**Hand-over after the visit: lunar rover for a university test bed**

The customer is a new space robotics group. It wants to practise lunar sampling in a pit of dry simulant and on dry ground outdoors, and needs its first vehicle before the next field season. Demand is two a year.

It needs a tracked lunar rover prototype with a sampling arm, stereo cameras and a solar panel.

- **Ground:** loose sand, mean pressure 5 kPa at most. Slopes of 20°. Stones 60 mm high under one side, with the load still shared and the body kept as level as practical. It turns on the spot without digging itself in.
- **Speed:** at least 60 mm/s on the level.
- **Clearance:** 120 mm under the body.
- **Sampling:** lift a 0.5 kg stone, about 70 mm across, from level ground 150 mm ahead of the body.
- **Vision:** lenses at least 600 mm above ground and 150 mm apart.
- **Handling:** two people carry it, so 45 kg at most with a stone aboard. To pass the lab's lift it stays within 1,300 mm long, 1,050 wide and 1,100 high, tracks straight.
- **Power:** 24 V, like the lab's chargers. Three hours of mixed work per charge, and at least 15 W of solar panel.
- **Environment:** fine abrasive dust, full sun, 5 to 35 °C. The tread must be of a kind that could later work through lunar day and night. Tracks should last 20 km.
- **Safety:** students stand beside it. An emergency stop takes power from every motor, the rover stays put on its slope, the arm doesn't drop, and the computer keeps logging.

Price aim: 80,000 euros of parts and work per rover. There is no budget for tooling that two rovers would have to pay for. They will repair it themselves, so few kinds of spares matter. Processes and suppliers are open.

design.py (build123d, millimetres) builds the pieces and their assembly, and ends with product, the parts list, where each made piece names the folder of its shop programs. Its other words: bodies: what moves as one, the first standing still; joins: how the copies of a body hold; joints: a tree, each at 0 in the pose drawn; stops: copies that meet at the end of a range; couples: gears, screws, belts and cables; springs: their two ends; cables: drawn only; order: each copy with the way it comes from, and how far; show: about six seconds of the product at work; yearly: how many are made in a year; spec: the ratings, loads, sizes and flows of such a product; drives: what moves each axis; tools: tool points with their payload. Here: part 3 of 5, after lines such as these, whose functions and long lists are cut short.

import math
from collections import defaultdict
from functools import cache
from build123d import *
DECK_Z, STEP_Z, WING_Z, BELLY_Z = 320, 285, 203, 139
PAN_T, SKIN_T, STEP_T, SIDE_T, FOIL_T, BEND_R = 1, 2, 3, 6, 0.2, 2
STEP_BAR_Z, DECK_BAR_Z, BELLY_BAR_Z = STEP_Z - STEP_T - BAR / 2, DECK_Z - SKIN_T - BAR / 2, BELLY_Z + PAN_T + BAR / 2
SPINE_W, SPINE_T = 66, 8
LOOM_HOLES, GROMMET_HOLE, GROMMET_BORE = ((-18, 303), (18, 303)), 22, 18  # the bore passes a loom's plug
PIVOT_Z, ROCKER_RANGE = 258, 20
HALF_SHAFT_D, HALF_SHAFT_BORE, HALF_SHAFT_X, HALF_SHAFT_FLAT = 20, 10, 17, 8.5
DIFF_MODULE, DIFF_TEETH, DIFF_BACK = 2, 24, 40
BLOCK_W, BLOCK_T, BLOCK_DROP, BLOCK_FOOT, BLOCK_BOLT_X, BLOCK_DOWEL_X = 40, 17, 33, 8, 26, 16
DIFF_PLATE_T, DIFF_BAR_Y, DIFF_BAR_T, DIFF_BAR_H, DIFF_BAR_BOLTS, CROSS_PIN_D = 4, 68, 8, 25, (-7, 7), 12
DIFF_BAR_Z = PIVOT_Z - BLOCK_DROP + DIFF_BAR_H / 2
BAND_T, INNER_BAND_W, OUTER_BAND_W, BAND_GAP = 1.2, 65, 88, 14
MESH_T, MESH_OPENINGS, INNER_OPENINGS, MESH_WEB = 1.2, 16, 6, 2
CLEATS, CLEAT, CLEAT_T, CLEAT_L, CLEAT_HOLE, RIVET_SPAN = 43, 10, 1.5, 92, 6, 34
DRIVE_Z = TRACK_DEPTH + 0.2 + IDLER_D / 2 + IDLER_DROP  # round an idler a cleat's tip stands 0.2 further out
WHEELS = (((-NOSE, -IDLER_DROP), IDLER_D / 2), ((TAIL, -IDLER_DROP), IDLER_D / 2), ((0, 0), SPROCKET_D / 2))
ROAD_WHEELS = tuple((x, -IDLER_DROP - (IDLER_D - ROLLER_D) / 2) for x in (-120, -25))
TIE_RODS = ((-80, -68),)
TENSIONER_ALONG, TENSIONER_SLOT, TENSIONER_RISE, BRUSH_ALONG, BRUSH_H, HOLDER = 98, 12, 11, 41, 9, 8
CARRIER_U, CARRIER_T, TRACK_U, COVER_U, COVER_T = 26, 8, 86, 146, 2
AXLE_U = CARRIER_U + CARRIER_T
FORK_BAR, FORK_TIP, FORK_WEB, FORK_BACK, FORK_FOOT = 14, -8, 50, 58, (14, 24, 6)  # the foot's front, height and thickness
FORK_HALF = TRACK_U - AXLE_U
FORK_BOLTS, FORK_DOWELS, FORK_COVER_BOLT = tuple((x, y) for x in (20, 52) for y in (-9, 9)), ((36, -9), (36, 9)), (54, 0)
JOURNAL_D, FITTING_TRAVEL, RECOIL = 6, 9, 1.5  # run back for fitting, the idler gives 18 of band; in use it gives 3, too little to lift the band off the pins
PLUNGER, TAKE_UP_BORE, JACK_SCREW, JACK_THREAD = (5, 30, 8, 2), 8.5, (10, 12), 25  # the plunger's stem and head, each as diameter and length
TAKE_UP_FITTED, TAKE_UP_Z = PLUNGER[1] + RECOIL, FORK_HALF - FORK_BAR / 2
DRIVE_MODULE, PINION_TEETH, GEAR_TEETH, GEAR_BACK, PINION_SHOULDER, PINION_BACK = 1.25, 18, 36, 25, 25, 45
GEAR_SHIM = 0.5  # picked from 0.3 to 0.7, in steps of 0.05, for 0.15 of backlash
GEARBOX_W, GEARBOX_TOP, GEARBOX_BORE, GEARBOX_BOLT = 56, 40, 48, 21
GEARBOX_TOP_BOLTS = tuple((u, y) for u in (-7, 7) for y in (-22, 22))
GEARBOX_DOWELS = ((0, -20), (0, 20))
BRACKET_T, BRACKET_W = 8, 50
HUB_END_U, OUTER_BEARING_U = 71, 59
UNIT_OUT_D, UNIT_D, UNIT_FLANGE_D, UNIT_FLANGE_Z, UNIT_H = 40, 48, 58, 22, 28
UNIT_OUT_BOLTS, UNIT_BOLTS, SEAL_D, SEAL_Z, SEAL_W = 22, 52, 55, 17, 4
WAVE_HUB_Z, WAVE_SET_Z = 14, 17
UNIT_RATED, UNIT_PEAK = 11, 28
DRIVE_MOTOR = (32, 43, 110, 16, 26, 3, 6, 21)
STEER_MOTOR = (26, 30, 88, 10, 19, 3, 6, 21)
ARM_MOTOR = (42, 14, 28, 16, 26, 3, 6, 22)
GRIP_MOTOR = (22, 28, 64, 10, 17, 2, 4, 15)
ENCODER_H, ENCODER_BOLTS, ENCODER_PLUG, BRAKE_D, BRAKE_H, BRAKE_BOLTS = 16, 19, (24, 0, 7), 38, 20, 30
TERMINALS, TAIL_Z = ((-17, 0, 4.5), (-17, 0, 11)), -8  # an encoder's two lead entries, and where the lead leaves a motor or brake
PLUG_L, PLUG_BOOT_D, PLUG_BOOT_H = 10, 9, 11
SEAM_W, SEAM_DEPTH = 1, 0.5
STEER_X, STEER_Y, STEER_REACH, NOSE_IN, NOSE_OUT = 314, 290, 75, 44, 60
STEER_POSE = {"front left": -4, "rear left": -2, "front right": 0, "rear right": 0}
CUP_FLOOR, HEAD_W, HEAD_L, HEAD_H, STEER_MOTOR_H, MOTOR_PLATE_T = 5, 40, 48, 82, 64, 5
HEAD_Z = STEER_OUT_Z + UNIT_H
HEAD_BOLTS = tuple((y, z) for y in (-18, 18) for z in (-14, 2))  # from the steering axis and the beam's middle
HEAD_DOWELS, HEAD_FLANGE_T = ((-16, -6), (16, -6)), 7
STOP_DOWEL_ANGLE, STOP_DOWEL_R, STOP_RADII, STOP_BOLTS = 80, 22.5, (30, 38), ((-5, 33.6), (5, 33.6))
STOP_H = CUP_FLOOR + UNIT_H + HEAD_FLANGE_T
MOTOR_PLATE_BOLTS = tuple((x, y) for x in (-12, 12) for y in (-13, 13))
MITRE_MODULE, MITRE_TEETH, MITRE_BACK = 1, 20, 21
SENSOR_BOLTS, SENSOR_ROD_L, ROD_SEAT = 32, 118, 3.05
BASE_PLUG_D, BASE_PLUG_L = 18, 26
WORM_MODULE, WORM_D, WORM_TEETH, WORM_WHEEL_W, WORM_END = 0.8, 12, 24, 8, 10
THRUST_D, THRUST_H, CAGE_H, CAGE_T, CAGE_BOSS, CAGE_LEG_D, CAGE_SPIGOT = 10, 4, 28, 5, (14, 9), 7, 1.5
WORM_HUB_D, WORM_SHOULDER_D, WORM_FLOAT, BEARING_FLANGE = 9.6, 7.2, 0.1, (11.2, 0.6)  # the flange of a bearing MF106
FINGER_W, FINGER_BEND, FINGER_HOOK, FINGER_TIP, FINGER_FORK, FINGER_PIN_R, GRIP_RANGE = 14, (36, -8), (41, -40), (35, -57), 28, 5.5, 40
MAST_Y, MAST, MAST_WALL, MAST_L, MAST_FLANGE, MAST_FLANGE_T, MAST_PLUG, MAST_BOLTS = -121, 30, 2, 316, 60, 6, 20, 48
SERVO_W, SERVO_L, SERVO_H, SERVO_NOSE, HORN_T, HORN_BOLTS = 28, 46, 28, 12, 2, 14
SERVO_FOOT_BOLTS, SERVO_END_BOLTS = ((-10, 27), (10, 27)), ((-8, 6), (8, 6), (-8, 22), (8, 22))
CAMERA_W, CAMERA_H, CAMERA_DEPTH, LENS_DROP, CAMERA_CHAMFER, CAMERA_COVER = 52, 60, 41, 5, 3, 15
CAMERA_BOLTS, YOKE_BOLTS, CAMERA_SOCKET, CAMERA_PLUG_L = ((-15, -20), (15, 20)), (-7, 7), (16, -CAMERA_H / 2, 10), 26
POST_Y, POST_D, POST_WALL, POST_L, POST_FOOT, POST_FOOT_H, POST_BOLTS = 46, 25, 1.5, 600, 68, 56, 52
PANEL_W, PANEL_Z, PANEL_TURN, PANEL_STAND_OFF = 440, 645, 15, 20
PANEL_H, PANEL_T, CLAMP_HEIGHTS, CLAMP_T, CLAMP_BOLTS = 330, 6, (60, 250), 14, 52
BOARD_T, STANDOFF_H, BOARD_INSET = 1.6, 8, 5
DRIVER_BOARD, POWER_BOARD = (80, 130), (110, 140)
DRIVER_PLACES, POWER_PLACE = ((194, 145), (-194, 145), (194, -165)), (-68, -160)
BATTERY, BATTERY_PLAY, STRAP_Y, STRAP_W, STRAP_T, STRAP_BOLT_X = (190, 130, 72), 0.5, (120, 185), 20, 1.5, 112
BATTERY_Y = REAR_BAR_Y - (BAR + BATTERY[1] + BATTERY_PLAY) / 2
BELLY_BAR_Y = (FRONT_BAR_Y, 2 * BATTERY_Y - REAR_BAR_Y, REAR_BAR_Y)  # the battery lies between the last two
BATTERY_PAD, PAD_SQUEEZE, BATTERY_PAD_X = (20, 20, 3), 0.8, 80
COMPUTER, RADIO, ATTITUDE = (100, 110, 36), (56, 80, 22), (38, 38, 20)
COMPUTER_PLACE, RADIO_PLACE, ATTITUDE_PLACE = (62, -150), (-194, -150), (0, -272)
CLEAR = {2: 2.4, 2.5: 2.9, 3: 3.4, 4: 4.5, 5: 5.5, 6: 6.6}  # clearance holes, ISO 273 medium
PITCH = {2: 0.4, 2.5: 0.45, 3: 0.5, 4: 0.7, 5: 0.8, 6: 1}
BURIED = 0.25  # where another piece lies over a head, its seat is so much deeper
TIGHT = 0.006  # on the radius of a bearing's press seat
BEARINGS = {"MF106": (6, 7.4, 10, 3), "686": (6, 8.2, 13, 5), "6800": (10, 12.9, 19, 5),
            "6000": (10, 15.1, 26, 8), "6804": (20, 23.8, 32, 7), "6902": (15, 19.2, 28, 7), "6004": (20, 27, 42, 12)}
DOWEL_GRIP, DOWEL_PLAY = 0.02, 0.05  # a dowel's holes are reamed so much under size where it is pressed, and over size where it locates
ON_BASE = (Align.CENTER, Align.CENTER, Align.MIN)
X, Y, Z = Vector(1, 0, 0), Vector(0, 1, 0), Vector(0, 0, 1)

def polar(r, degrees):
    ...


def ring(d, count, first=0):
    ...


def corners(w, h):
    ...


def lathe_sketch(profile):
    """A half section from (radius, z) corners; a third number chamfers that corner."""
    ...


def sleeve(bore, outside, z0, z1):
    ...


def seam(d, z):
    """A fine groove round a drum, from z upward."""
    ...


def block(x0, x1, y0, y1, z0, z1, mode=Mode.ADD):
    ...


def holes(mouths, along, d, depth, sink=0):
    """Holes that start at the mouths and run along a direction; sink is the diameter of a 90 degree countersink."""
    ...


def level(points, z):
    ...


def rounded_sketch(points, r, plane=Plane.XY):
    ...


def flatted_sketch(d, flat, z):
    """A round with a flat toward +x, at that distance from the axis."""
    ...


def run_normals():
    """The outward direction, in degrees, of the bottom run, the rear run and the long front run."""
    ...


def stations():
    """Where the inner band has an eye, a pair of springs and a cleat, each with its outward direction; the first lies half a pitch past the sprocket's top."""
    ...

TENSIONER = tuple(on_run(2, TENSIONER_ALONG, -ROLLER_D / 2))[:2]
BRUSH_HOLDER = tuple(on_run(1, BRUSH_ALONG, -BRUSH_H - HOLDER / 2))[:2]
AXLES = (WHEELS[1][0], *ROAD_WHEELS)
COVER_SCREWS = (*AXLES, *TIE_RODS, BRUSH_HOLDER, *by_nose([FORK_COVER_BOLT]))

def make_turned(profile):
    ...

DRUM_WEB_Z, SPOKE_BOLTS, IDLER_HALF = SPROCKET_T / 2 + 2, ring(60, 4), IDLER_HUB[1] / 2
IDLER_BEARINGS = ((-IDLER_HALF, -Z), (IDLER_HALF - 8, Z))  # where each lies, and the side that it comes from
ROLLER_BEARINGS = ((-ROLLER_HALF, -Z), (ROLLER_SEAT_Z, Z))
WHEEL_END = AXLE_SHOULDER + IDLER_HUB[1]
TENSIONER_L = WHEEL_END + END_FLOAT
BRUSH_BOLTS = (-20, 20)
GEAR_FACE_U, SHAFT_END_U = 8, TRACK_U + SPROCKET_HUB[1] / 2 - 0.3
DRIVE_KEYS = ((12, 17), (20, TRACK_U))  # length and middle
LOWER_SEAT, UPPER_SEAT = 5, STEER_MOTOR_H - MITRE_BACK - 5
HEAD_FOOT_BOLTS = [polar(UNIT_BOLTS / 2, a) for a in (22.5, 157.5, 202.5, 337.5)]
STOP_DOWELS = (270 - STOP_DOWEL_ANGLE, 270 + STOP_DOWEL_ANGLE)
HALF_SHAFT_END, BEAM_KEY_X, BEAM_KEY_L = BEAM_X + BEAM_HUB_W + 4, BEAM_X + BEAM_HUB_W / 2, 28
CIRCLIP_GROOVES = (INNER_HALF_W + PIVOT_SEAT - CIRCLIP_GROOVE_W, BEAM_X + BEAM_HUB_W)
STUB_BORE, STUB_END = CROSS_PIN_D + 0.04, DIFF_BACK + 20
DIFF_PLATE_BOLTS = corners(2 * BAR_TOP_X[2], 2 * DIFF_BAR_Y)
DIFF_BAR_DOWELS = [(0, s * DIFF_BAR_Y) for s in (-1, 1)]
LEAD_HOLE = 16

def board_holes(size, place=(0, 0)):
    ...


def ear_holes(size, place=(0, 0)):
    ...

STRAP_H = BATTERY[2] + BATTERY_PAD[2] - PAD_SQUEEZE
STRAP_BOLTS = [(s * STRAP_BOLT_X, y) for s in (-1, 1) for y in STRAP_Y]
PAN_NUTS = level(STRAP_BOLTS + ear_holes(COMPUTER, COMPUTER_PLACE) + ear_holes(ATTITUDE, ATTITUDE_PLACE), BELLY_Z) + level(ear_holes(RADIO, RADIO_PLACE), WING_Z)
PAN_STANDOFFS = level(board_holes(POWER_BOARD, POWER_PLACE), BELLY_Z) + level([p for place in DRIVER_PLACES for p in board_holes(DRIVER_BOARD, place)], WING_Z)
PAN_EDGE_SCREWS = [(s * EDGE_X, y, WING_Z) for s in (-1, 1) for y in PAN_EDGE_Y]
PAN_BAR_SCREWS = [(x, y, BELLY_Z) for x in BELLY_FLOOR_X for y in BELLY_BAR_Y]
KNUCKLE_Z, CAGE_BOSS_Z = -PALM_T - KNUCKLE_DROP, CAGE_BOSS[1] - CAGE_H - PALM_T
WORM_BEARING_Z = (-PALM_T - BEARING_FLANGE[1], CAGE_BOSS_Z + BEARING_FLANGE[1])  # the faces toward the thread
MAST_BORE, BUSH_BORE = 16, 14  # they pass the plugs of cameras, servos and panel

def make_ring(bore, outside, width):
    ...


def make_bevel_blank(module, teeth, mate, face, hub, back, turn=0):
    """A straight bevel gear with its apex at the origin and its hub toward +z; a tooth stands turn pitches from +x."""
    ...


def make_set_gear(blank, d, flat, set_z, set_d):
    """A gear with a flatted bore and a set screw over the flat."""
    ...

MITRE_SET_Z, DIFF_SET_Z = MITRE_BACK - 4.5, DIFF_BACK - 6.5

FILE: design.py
def make_drive_pinion():
    """Its hub runs in two bearings of its own; the motor's shaft plugs into it and gives torque only."""
    hub = [(8.5, PINION_SHOULDER), (7.5 + TIGHT, PINION_SHOULDER), (7.5 + TIGHT, PINION_BACK, 0.5)]
    with BuildPart() as pinion:
        add(make_bevel_blank(DRIVE_MODULE, PINION_TEETH, GEAR_TEETH, 8, hub, PINION_BACK))
        extrude(flatted_sketch(6.02, 2.51, 0), PINION_BACK, mode=Mode.SUBTRACT)
    return pinion.part


def make_drive_gear():
    with BuildPart() as gear:
        add(make_bevel_blank(DRIVE_MODULE, GEAR_TEETH, PINION_TEETH, 8, [(11.5, GEAR_BACK - GEAR_SHIM)], GEAR_BACK - GEAR_SHIM))
        holes([(0, 0, 0)], Z, 12, GEAR_BACK)
        block(0, 7.8, -2, 2, 0, GEAR_BACK, Mode.SUBTRACT)
    return gear.part


def make_steering_mitre():
    hub = [(7, MITRE_BACK - 1), (4, MITRE_BACK - 1), (4, MITRE_BACK)]
    return make_set_gear(make_bevel_blank(MITRE_MODULE, MITRE_TEETH, MITRE_TEETH, 4.5, hub, MITRE_BACK, 0.25), 6, 2.5, MITRE_SET_Z, 3)


def make_differential_gear():
    hub = [(16, DIFF_BACK - 1), (11.5, DIFF_BACK - 1), (11.5, DIFF_BACK)]
    return make_set_gear(make_bevel_blank(DIFF_MODULE, DIFF_TEETH, DIFF_TEETH, 10, hub, DIFF_BACK, 0.25), HALF_SHAFT_D, HALF_SHAFT_FLAT, DIFF_SET_Z, 5)


def make_worm():
    """One right-hand start; the middle of its thread points to +x at z = 0. It runs in a bearing at each end, which take 80 and 132 N
    when one finger bears the whole peak; the motor's shaft plugs into it and gives torque only."""
    upper, lower = WORM_BEARING_Z[0] - KNUCKLE_Z - WORM_FLOAT, WORM_BEARING_Z[1] - KNUCKLE_Z + 2 * WORM_FLOAT
    journal, shoulder, hub, stub = BEARINGS["MF106"][0] / 2, WORM_SHOULDER_D / 2, WORM_HUB_D / 2, 0.5 - WORM_END - THRUST_H
    lead, r = math.pi * WORM_MODULE, WORM_D / 2
    width = lambda radius: 360 * (lead / 4 - 0.06 - (radius - r) * math.tan(math.radians(20))) / lead
    radii = [r + WORM_MODULE * (1 - 2.25 * k / 6) for k in range(7)]
    with BuildPart() as worm:
        with BuildSketch(mode=Mode.PRIVATE) as section:
            with BuildLine():
                for s in (-1, 1):
                    Spline(*[polar(radius, s * width(radius)) for radius in radii])
                for radius, middle in ((radii[0], 0), (radii[-1], 180)):
                    ThreePointArc(polar(radius, width(radius)), polar(radius, middle), polar(radius, -width(radius)))
            make_face()
        turn = Solid.extrude_linear_with_rotation(section.face(), (0, 0, 0), (0, 0, lead), 360)
        with Locations(*[(0, 0, k * lead) for k in range(-2, 2)]):
            add(turn)
        revolve(lathe_sketch([(0, 2 * lead), (hub, 2 * lead), (hub, upper - 0.5, 0.3), (shoulder, upper - 0.5), (shoulder, upper), (journal, upper), (journal, upper + 3.5, 0.3), (0, upper + 3.5)]), Axis.Z)
        revolve(lathe_sketch([(0, -2 * lead), (shoulder, -2 * lead), (shoulder, lower), (journal, lower), (journal, -WORM_END, 0.3), (2, -WORM_END), (2, stub, 0.3), (0, stub)]), Axis.Z)
        extrude(flatted_sketch(4.03, 1.515, -GRIP_MOTOR[7] - KNUCKLE_Z - 1), 20, mode=Mode.SUBTRACT)
    return worm.part


def make_worm_wheel():
    """Its three pin holes stand a third of a turn and a third of a tooth apart, one for each finger's place round the worm."""
    r = WORM_MODULE * WORM_TEETH / 2
    base = r * math.cos(math.radians(20))
    involute = lambda radius: math.tan(a := math.acos(min(base / radius, 1))) - a
    half = lambda radius: math.degrees((math.pi * WORM_MODULE / 4 - 0.03) / r + involute(r) - involute(radius))
    flank = [r - 1.25 * WORM_MODULE, base, r, r + WORM_MODULE / 2, r + WORM_MODULE]
    with BuildPart() as wheel:
        teeth = [polar(radius, 360 * (k + 0.5) / WORM_TEETH + s * half(radius)) for k in range(WORM_TEETH) for s in (-1, 1) for radius in flank[::-s]]
        extrude(rounded_sketch(teeth, 0), WORM_WHEEL_W / 2, both=True)
        holes([(0, 0, WORM_WHEEL_W / 2)], -Z, 4.05, WORM_WHEEL_W)
        holes([(*polar(FINGER_PIN_R, k * WHEEL_INDEX), WORM_WHEEL_W / 2) for k in range(3)], -Z, 2.5 - DOWEL_GRIP, WORM_WHEEL_W)
    return wheel.part


WHEEL_INDEX = 120 + 120 / WORM_TEETH


def make_reducer_case():
    """Circular spline and the outer ring of the crossed-roller bearing."""
    with BuildPart() as case:
        revolve(lathe_sketch([(19.05, 2.5), (UNIT_D / 2, 2.5, 0.5), (UNIT_D / 2, UNIT_FLANGE_Z), (UNIT_FLANGE_D / 2, UNIT_FLANGE_Z), (UNIT_FLANGE_D / 2, UNIT_H),
                              (UNIT_OUT_D / 2 - 0.02, UNIT_H), (UNIT_OUT_D / 2 - 0.02, UNIT_H + 2, 0.3), (17.6, UNIT_H + 2), (17.6, 20), (19.05, 20)]), Axis.Z)
        holes(level(ring(UNIT_BOLTS, 8, 22.5), UNIT_H), -Z, 3, UNIT_H - UNIT_FLANGE_Z)
    return case.part


def make_flexspline():
    """The output flange, the bearing's inner ring and the flexible cup."""
    with BuildPart() as output:
        revolve(lathe_sketch([(2, 0), (UNIT_OUT_D / 2 - 0.02, 0, 0.3), (UNIT_OUT_D / 2 - 0.02, 2), (19, 2), (19, 11), (17.5, 11), (17.5, 27), (17, 27), (17, 11), (2, 11)]), Axis.Z)
        holes(level(ring(UNIT_OUT_BOLTS, 6), 0), Z, 4, 8)
    return output.part


def make_wave_generator():
    """A set screw in its hub holds it on the shaft's flat, flush with the shaft's end."""
    with BuildPart() as generator:
        revolve(lathe_sketch([(0, WAVE_HUB_Z), (6, WAVE_HUB_Z, 0.5), (6, 20), (16.95, 20, 0.5), (16.95, 26.5), (6, 26.5), (6, UNIT_H + 2.5), (0, UNIT_H + 2.5)]), Axis.Z)
        extrude(flatted_sketch(6.02, 2.51, WAVE_HUB_Z), UNIT_H, mode=Mode.SUBTRACT)
        holes([(0, 0, WAVE_SET_Z)], X, 3, 6)
    return generator.part

def make_motor(sizes):
    d, gearhead, length, pilot, bolts, screw, shaft, _ = sizes
    with BuildPart() as motor:
        revolve(lathe_sketch([(shaft / 2 + 0.05, -2), (pilot / 2 - 0.02, -2, 0.3), (pilot / 2 - 0.02, 0), (d / 2, 0, 0.3), (d / 2, gearhead, 0.5),
                              (d / 2 - 1, gearhead), (d / 2 - 1, length, 0.5), (shaft / 2 + 0.05, length)]), Axis.Z)
        holes([(0, 0, gearhead)], Z, 0.6 * d + 1, length - gearhead - 7)
        holes(level(ring(bolts, 3), 0), Z, screw, 6)
        if sizes != GRIP_MOTOR:
            holes(level(ring(ENCODER_BOLTS, 2, 90), length), -Z, 2.5, 6)
        if sizes in (DRIVE_MOTOR, STEER_MOTOR):
            seam(d, gearhead // 3)
            seam(d - 2, (gearhead + length) // 2 - 10)
        if sizes == ARM_MOTOR:
            holes(level(ring(BRAKE_BOLTS, 2, 45), length), -Z, 3, 6)
    return motor.part


def motor_threads(sizes):
    _, _, length, _, bolts, screw, _, _ = sizes
    return (tapped(level(ring(bolts, 3), 0), Z, screw, 6) + (sizes != GRIP_MOTOR) * tapped(level(ring(ENCODER_BOLTS, 2, 90), length), -Z, 2.5, 6)
            + (sizes == ARM_MOTOR) * tapped(level(ring(BRAKE_BOLTS, 2, 45), length), -Z, 3, 6))


def make_motor_shaft(sizes):
    case, gearhead, length, _, _, _, d, reach = sizes
    with BuildPart() as shaft:
        extrude(flatted_sketch(d, d / 2 - 0.5, -reach), reach - 2.5)
        revolve(sleeve(0, d, -2.5, length), Axis.Z)
        revolve(sleeve(0, 0.6 * case, gearhead + 0.05, length - 7.05), Axis.Z)  # the armature
        if sizes != GRIP_MOTOR:
            extrude(flatted_sketch(4, 1.5, length), 10)
    return shaft.part


def make_encoder():
    """Its keyed socket points to +x. Four of the eight pins are its own; the others and the supply lead on to terminals
    at its back, for the motor and for a brake or an angle sensor."""
    with BuildPart() as encoder:
        with BuildSketch() as outline:
            with Locations((3, 0)):
                Rectangle(34, 28)
            fillet(outline.vertices().group_by(Axis.X)[0], 8)
        extrude(amount=ENCODER_H)
        chamfer(encoder.edges().group_by(Axis.Z)[-1], 1)
        block(20, ENCODER_PLUG[0], -8, 8, ENCODER_PLUG[2] - 4, ENCODER_PLUG[2] + 4)
        block(ENCODER_PLUG[0] - 6, ENCODER_PLUG[0], -7, 7, ENCODER_PLUG[2] - 3, ENCODER_PLUG[2] + 3, Mode.SUBTRACT)
        block(TERMINALS[0][0], -13, -5, 5, 1, ENCODER_H - 2)
        holes(TERMINALS, X, 3.2, 3)
        holes([(0, 0, 0)], Z, 6, 12)
        holes(level(ring(ENCODER_BOLTS, 2, 90), 0), Z, CLEAR[2.5], ENCODER_H)
        holes(level(ring(ENCODER_BOLTS, 2, 90), ENCODER_H), -Z, 5, 4)
    return encoder.part


def make_encoder_plug(angled):
    """Its tongue points to -x; the cable leaves along x, or along z through the boot of an angled one."""
    with BuildPart() as plug:
        block(0, PLUG_L, -8, 8, -4, 4)
        fillet(plug.edges().filter_by(Axis.Z).group_by(Axis.X)[-1], 3)
        block(-6, 0, -7, 7, -3, 3)
        if angled:
            with Locations((PLUG_L / 2, 0)):
                Cylinder(PLUG_BOOT_D / 2, PLUG_BOOT_H, align=ON_BASE)
    return plug.part


def make_base_plug():
    """Its round boot fills the hole in the base's cap."""
    with BuildPart() as plug:
        revolve(lathe_sketch([(0, 0), (BASE_PLUG_D / 2, 0, 0.5), (BASE_PLUG_D / 2, BASE_PLUG_L, 3), (0, BASE_PLUG_L)]), Axis.Z)
        block(-3, 3, -7, 7, -6, 0)
    return plug.part


def make_brake():
    with BuildPart() as brake:
        revolve(lathe_sketch([(11.5, 0), (BRAKE_D / 2, 0), (BRAKE_D / 2, BRAKE_H, 1), (2.05, BRAKE_H), (2.05, 12), (11.5, 12)]), Axis.Z)
        holes(level(ring(BRAKE_BOLTS, 2, 45), 0), Z, CLEAR[3], BRAKE_H)
        holes(level(ring(BRAKE_BOLTS, 2, 45), BRAKE_H), -Z, 6, 4)
        holes(level(ring(ENCODER_BOLTS, 2, 90), BRAKE_H), -Z, 2.5, 6)
    return brake.part


def make_brake_disc():
    with BuildPart() as disc:
        revolve(lathe_sketch([(0, 1), (5, 1), (5, 9), (11, 9), (11, 11.9), (2, 11.9), (2, BRAKE_H + 10), (0, BRAKE_H + 10)]), Axis.Z)
        extrude(flatted_sketch(4, 1.5, 0), 10, mode=Mode.SUBTRACT)
    return disc.part


def make_angle_sensor():
    with BuildPart() as sensor:
        revolve(lathe_sketch([(5, 0), (20, 0), (20, 3, 0.5), (12, 3), (12, 16, 1), (0, 16), (0, 5), (5, 5)]), Axis.Z)
        block(-5, 5, 10, 17, 5, 13)
        holes(level(ring(SENSOR_BOLTS, 2), 0), Z, CLEAR[3], 3)
    return sensor.part


def make_servo():
    """Its shaft is z; it stands on z = 0 and reaches to +y."""
    with BuildPart() as servo:
        with BuildSketch():
            with Locations((0, SERVO_L / 2 - SERVO_NOSE)):
                RectangleRounded(SERVO_W, SERVO_L, 3)
        extrude(amount=SERVO_H)
        holes([(0, 0, 0)], Z, 20.1, SERVO_H)
        holes(level(SERVO_FOOT_BOLTS, 0), Z, 3, 5)
        holes([(x, SERVO_L - SERVO_NOSE, z) for x, z in SERVO_END_BOLTS], -Y, 2.5, 5)
    return servo.part


def make_horn(both):
    """The servo's output; with both it has an idler disc on the other side."""
    with BuildPart() as horn:
        revolve(sleeve(0, 20, -HORN_T if both else 1, SERVO_H + HORN_T), Axis.Z)
        holes(level(ring(HORN_BOLTS, 4, 45), SERVO_H + HORN_T), -Z, 2.5, 5)
        if both:
            holes(level(ring(HORN_BOLTS, 4, 45), -HORN_T), Z, 2.5, 5)
    return horn.part


def make_camera():
    """Its back is z = 0; the lens screws into a C-mount."""
    with BuildPart() as camera:
        with BuildSketch() as outline:
            Rectangle(CAMERA_W, CAMERA_H)
            chamfer(outline.vertices(), CAMERA_CHAMFER)
        extrude(amount=CAMERA_DEPTH)
        with BuildSketch(Plane.XY.offset(CAMERA_COVER)):  # the seam of its rear cover
            Circle(CAMERA_H)
            offset(outline.sketch, -SEAM_DEPTH, mode=Mode.SUBTRACT)
        extrude(amount=SEAM_W, mode=Mode.SUBTRACT)
        holes([CAMERA_SOCKET], Y, 8, 6)
        holes([(0, -LENS_DROP, CAMERA_DEPTH)], -Z, 25.4, 8)
        holes(level(CAMERA_BOLTS, 0), Z, 3, 6)
    return camera.part


def make_lens():
    return make_turned([(0, -4), (12.7, -4), (12.7, 0), (16, 0), (16, 6), (14, 7), (14, 12), (15, 12), (15, 20), (14, 20), (14, 24), (15, 24), (15, 32),
                        (14, 32), (14, 36), (15, 36), (15, 44, 0.5), (12, 44), (11, 40), (0, 41)])


PANEL_BOLTS = [(s * CLAMP_BOLTS / 2, h) for s in (-1, 1) for h in CLAMP_HEIGHTS]


def make_solar_panel():
    """Cells on a sandwich board; the back, with its inserts and junction box, is z = 0."""
    with BuildPart() as panel:
        block(-PANEL_W / 2, PANEL_W / 2, 0, PANEL_H, 0, PANEL_T)
        with BuildSketch(Plane.XY.offset(PANEL_T)):
            with Locations((0, PANEL_H / 2)):
                with GridLocations(70, 31, 6, 10):
                    Rectangle(68, 29)
        extrude(amount=0.4)
        block(-20, 20, PANEL_H - 25, PANEL_H - 5, -26, 0)
        holes(level(PANEL_BOLTS, 0), Z, 4, 5)
    return panel.part


def make_battery():
    with BuildPart() as battery:
        Box(*BATTERY, align=ON_BASE)
        fillet(battery.edges().filter_by(Axis.Y), 3)
        block(-50, -30, -BATTERY[1] / 2 - 6, 0, 30, 40)
    return battery.part


def make_battery_pad():
    with BuildPart() as pad:
        Box(*BATTERY_PAD, align=ON_BASE)
    return pad.part


def make_case(size, fins=0):
    """A boxed unit with an ear at each end."""
    with BuildPart() as case:
        Box(*size, align=ON_BASE)
        fillet(case.edges().filter_by(Axis.Z), 3)
        Box(size[0] - 12, size[1] + 20, 3, align=ON_BASE)
        holes(level(ear_holes(size), 0), Z, CLEAR[3], 3)
        if fins:
            with Locations((0, 0, size[2])):
                with GridLocations(8, 0, fins, 1):
                    Box(4, size[1], 12, mode=Mode.SUBTRACT)
    return case.part


# Panel parts: the panel's outer face is z = 0, and a nut holds each.
STOP_BUTTON = [(0, -42), (10, -42), (10, -14), (11, -14), (11, 0), (15, 0), (15, 8), (9, 8), (9, 14), (20, 14), (20, 24, 4), (0, 24)]
MAIN_SWITCH = [(0, -26), (6, -26), (6, 8), (2, 8), (3, 25, 1), (0, 25)]
CHARGE_SOCKET = [(0, -20), (5, -20), (5, -10), (6, -10), (6, 0), (8, 0), (8, 6), (5, 6), (5, -4), (0, -4)]
AERIAL = [(0, -12), (3.15, -12), (3.15, 0), (5, 0), (5, 14), (3.5, 48, 1), (0, 48)]
ARM_SOCKET = [(0, -18), (9, -18), (9, -12), (10, -12), (10, 0), (13, 0), (13, 3), (12, 3), (12, 20, 1), (8, 20), (8, 8), (0, 8)]
ARM_PLUG_SHELL = [(0, 11), (8, 11, 0.5), (8, 20), (9.5, 20), (9.5, 52), (7, 60), (0, 60)]
CAMERA_PLUG = [(0, -5), (4, -5), (4, 0), (5.5, 0), (5.5, CAMERA_PLUG_L - 6), (3.5, CAMERA_PLUG_L), (0, CAMERA_PLUG_L)]
BUSH_L, MAST_BUSH_L = SPINE_T + SKIN_T, MAST_FLANGE_T + MAST_PLUG - 1
LEAD_BUSH = [(BUSH_BORE / 2, -1.5), (10, -1.5), (10, 0), (LEAD_HOLE / 2 + 0.02, 0), (LEAD_HOLE / 2 + 0.02, BUSH_L, 0.5), (BUSH_BORE / 2, BUSH_L)]
MAST_BUSH = [(BUSH_BORE / 2, -1.5), (10, -1.5), (10, 0), (MAST_BORE / 2 + 0.02, 0), (MAST_BORE / 2 + 0.02, MAST_BUSH_L, 0.5), (BUSH_BORE / 2, MAST_BUSH_L)]
POST_CAP = [(BUSH_BORE / 2, -10), (POST_D / 2 - POST_WALL + 0.02, -10, 1), (POST_D / 2 - POST_WALL + 0.02, 0), (POST_D / 2, 0), (POST_D / 2, 3, 1), (BUSH_BORE / 2, 3)]
GROMMET_RIM = GROMMET_HOLE / 2 + 2
GROMMET = [(GROMMET_BORE / 2, -1.5), (GROMMET_RIM, -1.5), (GROMMET_RIM, 0), (GROMMET_HOLE / 2, 0), (GROMMET_HOLE / 2, SIDE_T), (GROMMET_RIM, SIDE_T), (GROMMET_RIM, SIDE_T + 1.5), (GROMMET_BORE / 2, SIDE_T + 1.5)]


def make_main_switch():
    """Its body lies behind the wall, and its nut in front."""
    with BuildPart() as switch:
        revolve(lathe_sketch(MAIN_SWITCH), Axis.Z)
        block(-14.5, 14.5, -8, 8, MAIN_SWITCH[0][1], -SKIN_T - FOIL_T)
    return switch.part


def make_lead_sleeve(lead, hole):
    """A rubber sleeve that lines a lead's hole."""
    return make_ring(lead + 0.5, hole - 0.04, 6)


def make_brush():
    """A strip of bristles in a back that has two tapped holes; it points to +x."""
    with BuildPart() as brush:
        block(0, 4.5, -HOLDER / 2, HOLDER / 2, -30, 30)
        with Locations((BRUSH_H / 2 + 2, 0, 0)):
            with GridLocations(0, 2, 1, 3):
                Box(BRUSH_H - 4, 1.2, 58)
        holes([(0, 0, z) for z in BRUSH_BOLTS], X, 3, 4.5)
    return brush.part


def make_loom_clip():
    """A self-adhesive saddle; the loom runs along x."""
    with BuildPart() as clip:
        Box(18, 18, 2, align=ON_BASE)
        with BuildSketch(Plane.YZ):
            with Locations((0, 8)):
                RectangleRounded(21, 14, 5)
                RectangleRounded(18, 11, 4, mode=Mode.SUBTRACT)
        extrude(amount=4, both=True)
    return clip.part


def tapped(mouths, along, d, depth, male=False, pitch=None):
    return [{"male": male, "d": d, "pitch": pitch or PITCH[d], "from": list(m), "to": list(Vector(*m) + along * depth)} for m in mouths]


# ================================================================ Where each copy goes, and in which order

# Every screw goes in with medium threadlocker; gears and plain bearings are greased.
places, bodies = defaultdict(list), defaultdict(list, body=[])
joins, joints, couples, drives, stops, springs, cables = [], [], [], [], [], [], []


def xyz(v):
    return [round(c, 5) for c in v]


def frame_at(origin, z=Z, x=None):
    return Location(Plane(origin=origin, z_dir=z, x_dir=x))


class Stage:
    """A bench on which copies are put together: it notes their places, their bodies and the steps."""

    def __init__(self, name, body, frame=Location(), steps=None):
        self.name, self.body, self.frame, self.steps = name, body, frame, [] if steps is None else steps

    def at(self, frame=Location(), body=None):
        """The same bench, seen from another frame or for another body."""
        return Stage(self.name, body or self.body, self.frame * frame, self.steps)

    def aside(self, name, body=None):
        """A bench of its own for a group."""
        return Stage(f"{self.name} {name}".strip(), body or self.body, self.frame)

    def point(self, p):
        return xyz((self.frame * Pos(*p)).position)

    def way(self, d):
        return xyz((self.frame * Pos(*Vector(*d).normalized())).position - self.frame.position)

    def place(self, piece, origin=(0, 0, 0), z=Z, x=None, body=None):
        places[piece].append(self.frame * frame_at(origin, z, x))
        bodies[body or self.body].append(copy := f"{piece}-{len(places[piece])}")
        return copy

    def step(self, copies, way, travel=40):
        self.steps.append({"put": copies, "from": self.way(way), "travel": travel} if self.steps else {"put": copies})
        return copies

    def put(self, piece, origin=(0, 0, 0), z=Z, x=None, way=None, travel=40, body=None):
        return self.step([self.place(piece, origin, z, x, body)], z if way is None else way, travel)[0]

    def several(self, piece, origins, z=Z, x=None, way=None, travel=40, body=None):
        return self.step([self.place(piece, o, z, x, body) for o in origins], z if way is None else way, travel)

    def take(self, group, way, travel=60):
        self.steps.append({"group": group.name, "steps": group.steps})
        self.step(["@" + group.name], way, travel)

    def wind(self, copy):
        """A limp band, which is laid round its wheels."""
        self.steps.append({"put": [copy], "in_place": "wound"})

    def bearing(self, name, z, way, seat, inner=None, outer=None, travel=40):
        """Presses a bearing into its seat, along this frame's z, and gives its inner ring."""
        rings = self.step([self.place(f"Bearing {name} {part} ring", (0, 0, z), body=body) for part, body in (("inner", inner), ("outer", outer))], way, travel)
        join("press", seat, rings[1])
        return rings[0]

    def set_screw(self, piece, length, r, z, angle=0, body=None, travel=20):
        return self.put(piece, (*polar(r + length, angle), z), Vector(*polar(1, angle)), travel=travel, body=body)

    def hinge(self, name, on, moves, at=(0, 0, 0), axis=Z, **more):
        joints.append({"name": name, "type": "hinge", "on": on, "moves": moves, "at": self.point(at), "axis": self.way(axis), **more})

    def via(self, p, d):
        return [self.body, self.point(p), self.way(d)]


def join(how, copy, *others):
    joins.extend([other, copy, how] for other in others)


def couple(follows, drive, ratio, *between, **more):
    couples.append({"follows": follows, "drive": drive, "ratio": ratio, "between": list(between), **more})


def drive(joint, by, rated, peak, speed, brake=False):
    drives.append({"joint": joint, "by": by, "rated": rated, "peak": peak, "speed": speed, "brake": brake})


def cable(d, *through, finish="black rubber"):
    cables.append({"d": d, "finish": finish, "through": list(through)})


def fit_motor(stage, name, sizes, rotor, wall, screw, shaft_turn=0):
    """A gearmotor on this frame's z = 0, screwed from behind a wall of that thickness."""
    motor = stage.step([stage.place(name), stage.at(Rot(0, 0, shaft_turn), rotor).place(name + " shaft")], Z)
    stage.several(screw, level(ring(sizes[4], 3), BURIED - wall), -Z)
    return motor


def fit_encoder(stage, plug, *tails):
    """An encoder on this frame's z = 0, and its plug. Each tail is the diameter and the end of a motor or brake
    whose flat lead runs to the terminals. Gives the end of the plug's cable."""
    encoder = stage.put("Encoder")
    stage.several("Cap screw M2.5x16", level(ring(ENCODER_BOLTS, 2, 90), ENCODER_H - 4))
    for k, ((d, end), (x, _, z)) in enumerate(zip(tails, TERMINALS), 1):
        start = end + TAIL_Z
        cable(1.5, stage.via((-d / 2, 0, start), -X), stage.via((min(x, -d / 2) - 4 - 2 * k, 0, (start + z) / 2), Z), stage.via((x, 0, z), X))
    if plug:
        socket = stage.at(Pos(*ENCODER_PLUG))
        join("press", encoder, socket.put(plug, way=X, travel=8))
        return socket.via((PLUG_L / 2, 0, PLUG_BOOT_H), -Z) if plug == "Angled plug" else socket.via((PLUG_L, 0, 0), -X)


def fit_reducer(stage, output, rotor, rotor_turn=0, output_turn=0):
    """The strain wave unit, with its output face on this frame's z = 0; gives wave generator and flexspline."""
    shaft = stage.at(Rot(0, 0, rotor_turn), rotor)
    generator = shaft.put("Wave generator", way=-Z, travel=60)
    shaft.set_screw("Set screw M3x3", 3, 2.5, WAVE_SET_Z, travel=40)
    _, flexspline = stage.step([stage.place("Reducer case"), stage.at(Rot(0, 0, output_turn), output).place("Flexspline")], -Z, 60)
    return generator, flexspline


def line_hole(stage, wall, piece, r, angle, z):
    """Glues a grommet into a radial hole, with its outer end at that radius."""
    out = Vector(*polar(1, angle))
    join("glue", wall, stage.put(piece, out * r + Z * z, -out, way=out, travel=15))


def sealed_cup(stage, piece, body):
    cup = stage.aside(piece.lower(), body)
    copy = cup.put(piece)
    join("press", copy, cup.put("Joint seal", (0, 0, SEAL_Z)))
    return cup, copy


def build_belt(belt, side):
    """Bands, springs, cleats and rivets, in the crawler's side view. With the nose idler run back in its fork, the band goes slack over flanges and pins."""
    band = belt.aside("band")
    inner = band.put("Inner band")
    feet = [(p, Vector(*polar(1, a))) for p, a in stations()]
    for across in (Z, -Z):
        bows = [band.place("Track spring", p + out * BAND_T, across.cross(out), across) for p, out in feet]
        join("weld", inner, *band.step(bows, across, 60))  # each foot is resistance-welded to three spirals, at eight wires of each
    belt.steps.append({"group": band.name, "steps": band.steps})
    belt.wind("@" + band.name)
    belt.wind(belt.place("Outer band"))
    seat = BAND_T + BAND_GAP + MESH_T
    belt.step([belt.place("Cleat", p + out * seat - out.cross(Z) * CLEAT_HOLE, Z, out.cross(Z)) for p, out in feet], Z * side, 110)
    for angle in dict.fromkeys(a for _, a in stations()):
        out = Vector(*polar(1, angle))
        belt.several("Rivet", [p + out * (seat + CLEAT_T) + Z * s * RIVET_SPAN / 2 for p, a in stations() if a == angle for s in (-1, 1)], out, travel=15)
    return inner


def build_drive_hub(hub, name):
    """The drive shaft in its bearings, with gear and keys; z runs outward and x up."""
    housing = hub.put("Drive hub")
    turning = hub.at(body=f"{name} sprocket")
    rings = [hub.bearing("6804", GEAR_BACK, -Z, housing, inner=turning.body)]
    turning.put("Bearing spacer", travel=60)
    rings.append(hub.bearing("6804", OUTER_BEARING_U, Z, housing, inner=turning.body))
    join("press", turning.put("Drive shaft", travel=80), *rings)
    join("press", housing, hub.put("Shaft seal", (0, 0, HUB_END_U - 5)))
    turning.put("Gear shim", (0, 0, GEAR_BACK - GEAR_SHIM), way=-Z)
    for length, u in DRIVE_KEYS:
        turning.put(f"Key 4x{length}", (3.5, 0, u), way=X)
    gear = turning.put("Drive gear", way=-Z)
    turning.put("Wide washer M5", (0, 0, GEAR_FACE_U), -Z)
    turning.put("Button screw M5x12", (0, 0, GEAR_FACE_U - 1.2), -Z)
    return gear


def build_take_up(nose, name):
    """The fork with the nose idler in it; x runs back and z outward. Gives the idler.
    The screws stay run back until the belt is on and the cover ties fork and axles together. Then, from the open side,
    each is run in until it meets its plunger, and backed off one turn, which leaves the recoil."""
    fork, slide, seat = nose.aside("fork"), f"{name} take-up", JOURNAL_D / 2 + PLUNGER[3]
    prongs = lambda x: [(x, 0, s * TAKE_UP_Z) for s in (-1, 1)]
    join("press", fork.put("Idler fork"), *fork.several("Dowel 3x10", level(FORK_DOWELS, FORK_FOOT[2] - FORK_HALF), -Z))
    plungers = fork.several("Plunger", prongs(JOURNAL_D / 2), X, travel=60, body=slide)
    for copy, front, back in zip(fork.several("Take-up spring", prongs(seat), X, travel=60), prongs(seat), prongs(seat + TAKE_UP_FITTED)):
        springs.append({"copy": copy, "from": [slide, nose.point(front)], "to": [nose.body, nose.point(back)]})
    screws = fork.several("Set screw M10x12", prongs(seat + TAKE_UP_FITTED + JACK_SCREW[1]), X)
    nose.take(fork, Z, 120)
    nose.several("Cap screw M3x16", level(FORK_BOLTS, -FORK_HALF - CARRIER_T), -Z)
    wheel = nose.aside("front idler", f"{name} front idler")
    idler, axle = wheel.put("Idler"), wheel.put("Nose axle", travel=90, body=slide)
    join("press", axle, *[wheel.bearing("6000", z, way, idler, inner=slide) for z, way in IDLER_BEARINGS])
    nose.take(wheel, -X)
    joints.append({"name": slide, "type": "slide", "on": nose.body, "moves": slide, "at": nose.point((0, 0, 0)), "axis": nose.way(X), "range": [0, RECOIL]})
    stops.append({"joint": slide, "at": RECOIL, "between": [plungers[0], screws[0]]})
    return idler


def build_crawler(crawler, name, side, inward):
    """Its frame has the origin on the sprocket's axis, under the drive motor."""
    out = X * side
    across = lambda u, points: [(side * u, *p) for p in points]
    axis = crawler.at(frame_at((0, 0, 0), out, Z))
    gearbox = crawler.put("Gearbox", z=out, x=Z.cross(out))
    join("press", gearbox, *crawler.several("Dowel 3x10", level(GEARBOX_DOWELS, GEARBOX_TOP - 5)))
    quill = crawler.aside("pinion", f"{name} drive rotor")
    pinion = quill.put("Drive pinion", x=inward)
    join("press", pinion, *[quill.bearing("6902", PINION_SHOULDER + z, Z, gearbox, outer=crawler.body) for z in (0, 7)])
    crawler.take(quill, Z)
    crawler.put("Pinion shim", (0, 0, GEARBOX_TOP - 1))
    crawler.put("Left carrier" if side > 0 else "Right carrier", (side * (CARRIER_U + CARRIER_T / 2), 0, 0), X, Y, out)
    gear = build_drive_hub(hub := axis.aside("hub"), name)
    crawler.take(hub, out)
    crawler.several("Cap screw M4x20", across(AXLE_U + 4, corners(2 * GEARBOX_BOLT, 2 * GEARBOX_BOLT)), out)

    crawler.several("Axle", across(AXLE_U, AXLES), out)
    crawler.put("Tensioner axle", (side * AXLE_U, *TENSIONER), out)
    crawler.several("Wide washer M5", across(CARRIER_U, (*AXLES, TENSIONER)), -out, travel=15)
    crawler.several("Button screw M5x12", across(CARRIER_U - 1.2, (*AXLES, TENSIONER)), -out)
    brush = crawler.aside("brush").at(frame_at((side * AXLE_U, *BRUSH_HOLDER), out, (0, *polar(1, run_normals()[1]))))
    brush.put("Brush holder")
    brush.put("Brush", (HOLDER / 2, 0, TRACK_U - AXLE_U), way=X)
    brush.several("Button screw M3x12", [(-HOLDER / 2, 0, TRACK_U - AXLE_U + z) for z in BRUSH_BOLTS], -X)
    crawler.take(brush, out, 120)
    crawler.put("Cap screw M3x16", (side * CARRIER_U, *BRUSH_HOLDER), -out)
    for part, centre in zip(("front road wheel", "rear road wheel", "tensioner"), across(TRACK_U, (*ROAD_WHEELS, TENSIONER))):
        wheel = crawler.aside(part, f"{name} {part}").at(frame_at(centre, X, Y))
        roller = wheel.put("Roller")
        for z, way in ROLLER_BEARINGS:
            wheel.bearing("6800", z, way, roller, inner=crawler.body)
        crawler.take(wheel, out, 90)
        wheel.hinge(wheel.body, crawler.body, wheel.body)
    crawler.put("Wide washer M4", (side * (AXLE_U + TENSIONER_L), *TENSIONER), out)
    crawler.put("Cap screw M4x10", (side * (AXLE_U + TENSIONER_L + 1), *TENSIONER), out)

    middle = frame_at((side * TRACK_U, 0, 0), X, Y)
    top = crawler.aside("sprocket", f"{name} sprocket").at(middle)
    sprocket = top.put("Sprocket", x=Y)
    for way in (Z, -Z):
        top.put("Sprocket drum", z=way, x=Y)
    top.several("Cap screw M3x12", level(SPOKE_BOLTS, DRUM_WEB_Z))
    top.several("Nut M3", level(SPOKE_BOLTS, -DRUM_WEB_Z), -Z)
    crawler.take(top, out, 100)
    crawler.put("Wide washer M5", (side * (SHAFT_END_U + 0.3), 0, 0), out, body=top.body)
    crawler.put("Button screw M5x12", (side * (SHAFT_END_U + 1.5), 0, 0), out, body=top.body)
    tail = crawler.aside("rear idler", f"{name} rear idler").at(middle * Pos(*WHEELS[1][0]))
    idlers = {"rear": tail.put("Idler")}
    for z, way in IDLER_BEARINGS:  # the inner rings are a push fit on the axle, between its shoulder and a spacer
        tail.bearing("6000", z, way, idlers["rear"], inner=crawler.body)
    crawler.take(tail, out, 100)
    crawler.several("Axle spacer", across(AXLE_U + WHEEL_END, AXLES), out)
    nose = crawler.at(frame_at((side * TRACK_U, *WHEELS[0][0]), out, Y))
    idlers["front"] = build_take_up(nose, name)
    band = build_belt(crawler.at(middle), side)
    stops.append({"joint": f"{name} take-up", "at": 0, "between": [idlers["front"], band]})
    nose.hinge(f"{name} front idler", f"{name} take-up", f"{name} front idler", axis=Z * side)
    tail.hinge(tail.body, crawler.body, tail.body)
    couples.extend({"follows": f"{name} {end} idler", "drive": f"{name} drive", "between": [idler, sprocket], "belt": band} for end, idler in idlers.items())
    crawler.several("Tie rod", across(AXLE_U, TIE_RODS), out, travel=120)
    crawler.several("Cap screw M3x16", across(CARRIER_U, TIE_RODS), -out)
    crawler.put("Left cover" if side > 0 else "Right cover", (side * (COVER_U + COVER_T / 2), 0, 0), X, Y, out)
    crawler.several("Sunk screw M3x8", across(COVER_U + COVER_T, COVER_SCREWS), out)
    crawler.hinge(f"{name} drive", crawler.body, f"{name} sprocket", (side * TRACK_U, 0, 0), X)
    return pinion, gear


def build_corner(rover, name, side, end, rocker):
    """A crawler with its steering unit; end is -1 at the front. Gives the ends of its two looms, and both ends of the angle sensor's lead."""
    out, inward, turn = X * side, Y * -end, STEER_POSE[name]
    crawler = rover.aside(name, f"{name} crawler").at(Pos(side * STEER_X, end * STEER_Y, DRIVE_Z) * Rot(0, 0, turn) * Pos(0, end * STEER_REACH, 0))
    bevels = build_crawler(crawler, name, side, inward)

    head = Stage(f"{name} steering", rocker, frame_at((side * STEER_X, end * STEER_Y, HEAD_Z), Z, inward.cross(Z)))
    upright, rotor = head.at(body=f"{name} steering shaft"), f"{name} steering rotor"
    housing = head.put("Steering head")
    dowels = [head.put("Dowel 4x16", (*polar(STOP_DOWEL_R, a), HEAD_FLANGE_T / 2), Vector(*polar(1, a)), travel=15) for a in STOP_DOWELS]
    join("press", housing, *dowels)
    rings = [head.bearing("686", z, way, housing, inner=upright.body, travel=60) for z, way in ((LOWER_SEAT, -Z), (UPPER_SEAT, Z))]
    join("glue", upright.put("Steering shaft", way=-Z, travel=70), *rings)  # retaining compound
    driven = upright.put("Steering mitre gear", (0, 0, STEER_MOTOR_H), -Z, X, Z, 60)
    upright.set_screw("Set screw M3x4", 4, 2.5, STEER_MOTOR_H - MITRE_SET_Z, travel=30)
    head.set_screw("Set screw M5x6", 6, HEAD_W / 2 - 6.5, STEER_MOTOR_H - MITRE_SET_Z)  # plugs the way to it
    unit = head.at(Pos(0, 0, -UNIT_H))
    reducer = fit_reducer(unit, crawler.body, upright.body, output_turn=turn)
    unit = unit.at(Rot(0, 0, turn))
    head.several("Cap screw M3x12", level(HEAD_FOOT_BOLTS, HEAD_FLANGE_T))
    lying = frame_at((0, HEAD_L / 2, STEER_MOTOR_H), Y, X)
    plate = head.aside("motor").at(lying)
    plate.put("Motor plate")
    steering_motor = fit_motor(plate.at(Pos(0, 0, MOTOR_PLATE_T) * Rot(0, 0, -90)), "Steering motor", STEER_MOTOR, rotor, MOTOR_PLATE_T, "Sunk screw M3x10")
    pinion = plate.at(Pos(0, 0, -HEAD_L / 2) * Rot(0, 0, -90), rotor)
    driving = pinion.put("Steering mitre gear", way=-Z)
    pinion.set_screw("Set screw M3x4", 4, 2.5, MITRE_SET_Z)
    head.take(plate, Y)
    head.at(lying).several("Cap screw M3x12", level(MOTOR_PLATE_BOLTS, MOTOR_PLATE_T))
    back = head.at(lying * Pos(0, 0, MOTOR_PLATE_T + STEER_MOTOR[2]) * Rot(0, 0, -90))
    steering_plug = fit_encoder(back, "Angled plug", (STEER_MOTOR[0] - 2, 0))
    cup, copy = sealed_cup(unit, "Steering cup", crawler.body)
    join("glue", copy, rod := cup.put("Sensor rod", (0, 0, UNIT_H + HEAD_H - SENSOR_ROD_L)))
    head.take(cup, -Z, 130)
    join("glue", rod, head.put("Sensor magnet", (0, 0, HEAD_H), body=crawler.body))
    head.put("Angle sensor", (0, 0, HEAD_H))
    head.several("Cap screw M3x8", level(ring(SENSOR_BOLTS, 2), HEAD_H + 3))

    under = Pos(0, 0, -CUP_FLOOR - BRACKET_T) * Rot(0, 0, 180)
    bracket = unit.aside("bracket", crawler.body).at(under)
    bracket.put("Crawler bracket")
    standing = bracket.at(Pos(0, STEER_REACH, BRACKET_T) * Rot(0, 0, -90))
    drive_motor = fit_motor(standing, "Drive motor", DRIVE_MOTOR, f"{name} drive rotor", BRACKET_T, "Sunk screw M3x12")
    sector = bracket.put("Steering stop", (0, 0, BRACKET_T + STOP_H / 2), Z * side, X * side, Z)
    bracket.several("Cap screw M4x16", level(STOP_BOLTS, 0), -Z)
    head.take(bracket, -Z, 20)
    unit.at(under).several("Cap screw M4x20", level(ring(UNIT_OUT_BOLTS, 6), 0), -Z, body=crawler.body)
    crawler.take(head, Z)
    crawler.several("Cap screw M4x16", level(GEARBOX_TOP_BOLTS, GEARBOX_TOP + BRACKET_T))
    drive_plug = fit_encoder(crawler.at(frame_at((0, 0, GEARBOX_TOP + BRACKET_T + DRIVE_MOTOR[2]), Z, inward)), "Angled plug", (DRIVE_MOTOR[0] - 2, 0))
    rover.take(crawler, out, 100)
    rover.several("Cap screw M4x50", [(side * (STEER_X + HEAD_W / 2), end * STEER_Y + y, PIVOT_Z + z) for y, z in HEAD_BOLTS], out, travel=60, body=rocker)

    # With the front noses 44 degrees in and the rear ones 57 out, the rover turns on the spot, about a point 190 ahead of the rockers' axis.
    ends = sorted(side * angle - turn for angle in (-NOSE_IN, NOSE_OUT))
    unit.hinge(f"{name} steer", rocker, crawler.body, range=ends)
    stops.extend({"joint": f"{name} steer", "at": at, "between": [sector, dowel]} for at, dowel in zip(ends, dowels))
    head.hinge(upright.body, rocker, upright.body)
    plate.hinge(rotor, rocker, rotor)
    standing.hinge(f"{name} drive rotor", crawler.body, f"{name} drive rotor")
    couple(upright.body, f"{name} steer", -100, *reducer, unit=True)
    couple(rotor, upright.body, 1, driving, driven)
    couple(f"{name} drive rotor", f"{name} drive", -side * GEAR_TEETH / PINION_TEETH, *bevels)
    drive(f"{name} steer", steering_motor, UNIT_RATED, UNIT_PEAK, 20)  # the motor would give 45 mN m x 600 x 0.56 = 15
    drive(f"{name} drive", drive_motor, 10, 14, 84, True)  # 50 mN m x 300 x 0.67
    return steering_plug, drive_plug, head.via((0, 17, HEAD_H + 9), -Y), back.via(TERMINALS[1], X)


def build_differential(rover):
    """The body is built from its middle outward. Each shaft gets its block and gear on the bench, and a half-shaft its inner circlip too.
    The pinions are lowered onto the plate, the half-shafts slide into mesh along their axis, and each block is dowelled from below."""
    under = PIVOT_Z - BLOCK_DROP - DIFF_PLATE_T
    plate, gears, shafts = rover.put("Differential plate", (0, 0, under)), {}, {}
    for body, way in (("front pinion", -Y), ("rear pinion", Y), ("left rocker", X), ("right rocker", -X)):
        axis, pinion = rover.at(frame_at((0, 0, PIVOT_Z), way, Z)), "pinion" in body
        pillow = axis.aside(body)
        housing = pillow.put("Bearing block", (0, 0, DIFF_BACK), x=-Y)
        rings = [pillow.bearing("6804", DIFF_BACK + z, -Z, housing, inner=body) for z in (7, 0)]
        shafts[body] = pillow.put("Pinion stub" if pinion else "Half shaft", travel=60, body=body)  # a half-shaft is h6, a push fit in its rings
        gears[body] = pillow.put("Differential gear", way=-Z, body=body)
        pillow.set_screw("Set screw M5x6", 6, HALF_SHAFT_FLAT, DIFF_SET_Z, body=body)
        if pinion:
            join("press", shafts[body], *rings)
            axis.hinge(body, "body", body)
        else:
            pillow.put("Circlip", (0, 0, CIRCLIP_GROOVES[0] + 0.05), travel=HALF_SHAFT_END - CIRCLIP_GROOVES[0] + 5, body=body)
        axis.take(pillow, X if pinion else Z)
        feet = lambda x, y: [(x, s * y, DIFF_BACK + BLOCK_T / 2) for s in (-1, 1)]
        join("press", plate, *axis.several("Dowel 3x10", feet(under - PIVOT_Z, BLOCK_DOWEL_X), X, way=-X))
        axis.several("Cap screw M4x12", feet(BLOCK_FOOT - BLOCK_DROP, BLOCK_BOLT_X), X, travel=60)
    # A pin through both pinions keeps them from tipping; the rear one's bronze stub turns on it.
    join("glue", shafts["front pinion"], rover.put("Cross pin", (0, STUB_END, PIVOT_Z), -Y, travel=130, body="front pinion"))
    join("press", plate, *rover.several("Dowel 3x10", level(DIFF_BAR_DOWELS, under), way=-Z))
    rover.several("Differential bar", level(DIFF_BAR_DOWELS, DIFF_BAR_Z), travel=60)
    rover.several("Cap screw M3x12", level(DIFF_PLATE_BOLTS, under), -Z)
    for follows, leads in (("front pinion", "left rocker"), ("rear pinion", "left rocker"), ("right rocker", "front pinion")):
        couple(follows, leads, -1, gears[follows], gears[leads])

def build_floor(rover):
    """The floor pan with all that stands on it."""
    pan = rover.aside("floor")
    sheet = pan.put("Floor pan")
    join("press", sheet, *pan.several("Clinch nut M3", PAN_NUTS, -Z), *pan.several("Standoff", PAN_STANDOFFS))  # both clinch themselves in
    pan.several("Belly bar", [(0, y, BELLY_BAR_Z) for y in BELLY_BAR_Y], travel=80)
    pan.several("Button screw M3x8", PAN_BAR_SCREWS, -Z)
    floor = BELLY_Z + PAN_T
    pan.put("Battery", (0, BATTERY_Y, floor), travel=80)
    for k, y in enumerate(STRAP_Y, 1):
        strap = pan.aside(f"strap {k}").at(Pos(0, y, floor))
        join("glue", strap.put("Battery strap"), *strap.several("Battery pad", [(s * BATTERY_PAD_X, 0, STRAP_H) for s in (-1, 1)], -Z))
        pan.take(strap, Z, 90)
    pan.several("Button screw M3x8", level(STRAP_BOLTS, floor + STRAP_T), travel=80)
    for piece, size, place, z in (("Computer", COMPUTER, COMPUTER_PLACE, floor), ("Attitude sensor", ATTITUDE, ATTITUDE_PLACE, floor), ("Radio", RADIO, RADIO_PLACE, WING_Z + PAN_T)):
        pan.put(piece, (*place, z), travel=80)
        pan.several("Button screw M3x8", level(ear_holes(size, place), z + 3), travel=80)
    for piece, size, spots, z in (("Power board", POWER_BOARD, [POWER_PLACE], BELLY_Z), ("Driver board", DRIVER_BOARD, DRIVER_PLACES, WING_Z)):
        pan.several(piece, level(spots, z + STANDOFF_H), travel=80)
        pan.several("Button screw M3x8", level([p for spot in spots for p in board_holes(size, spot)], z + STANDOFF_H + BOARD_T), travel=80)
    rover.take(pan, -Z, 100)
    rover.several("Button screw M3x8", PAN_EDGE_SCREWS, -Z)
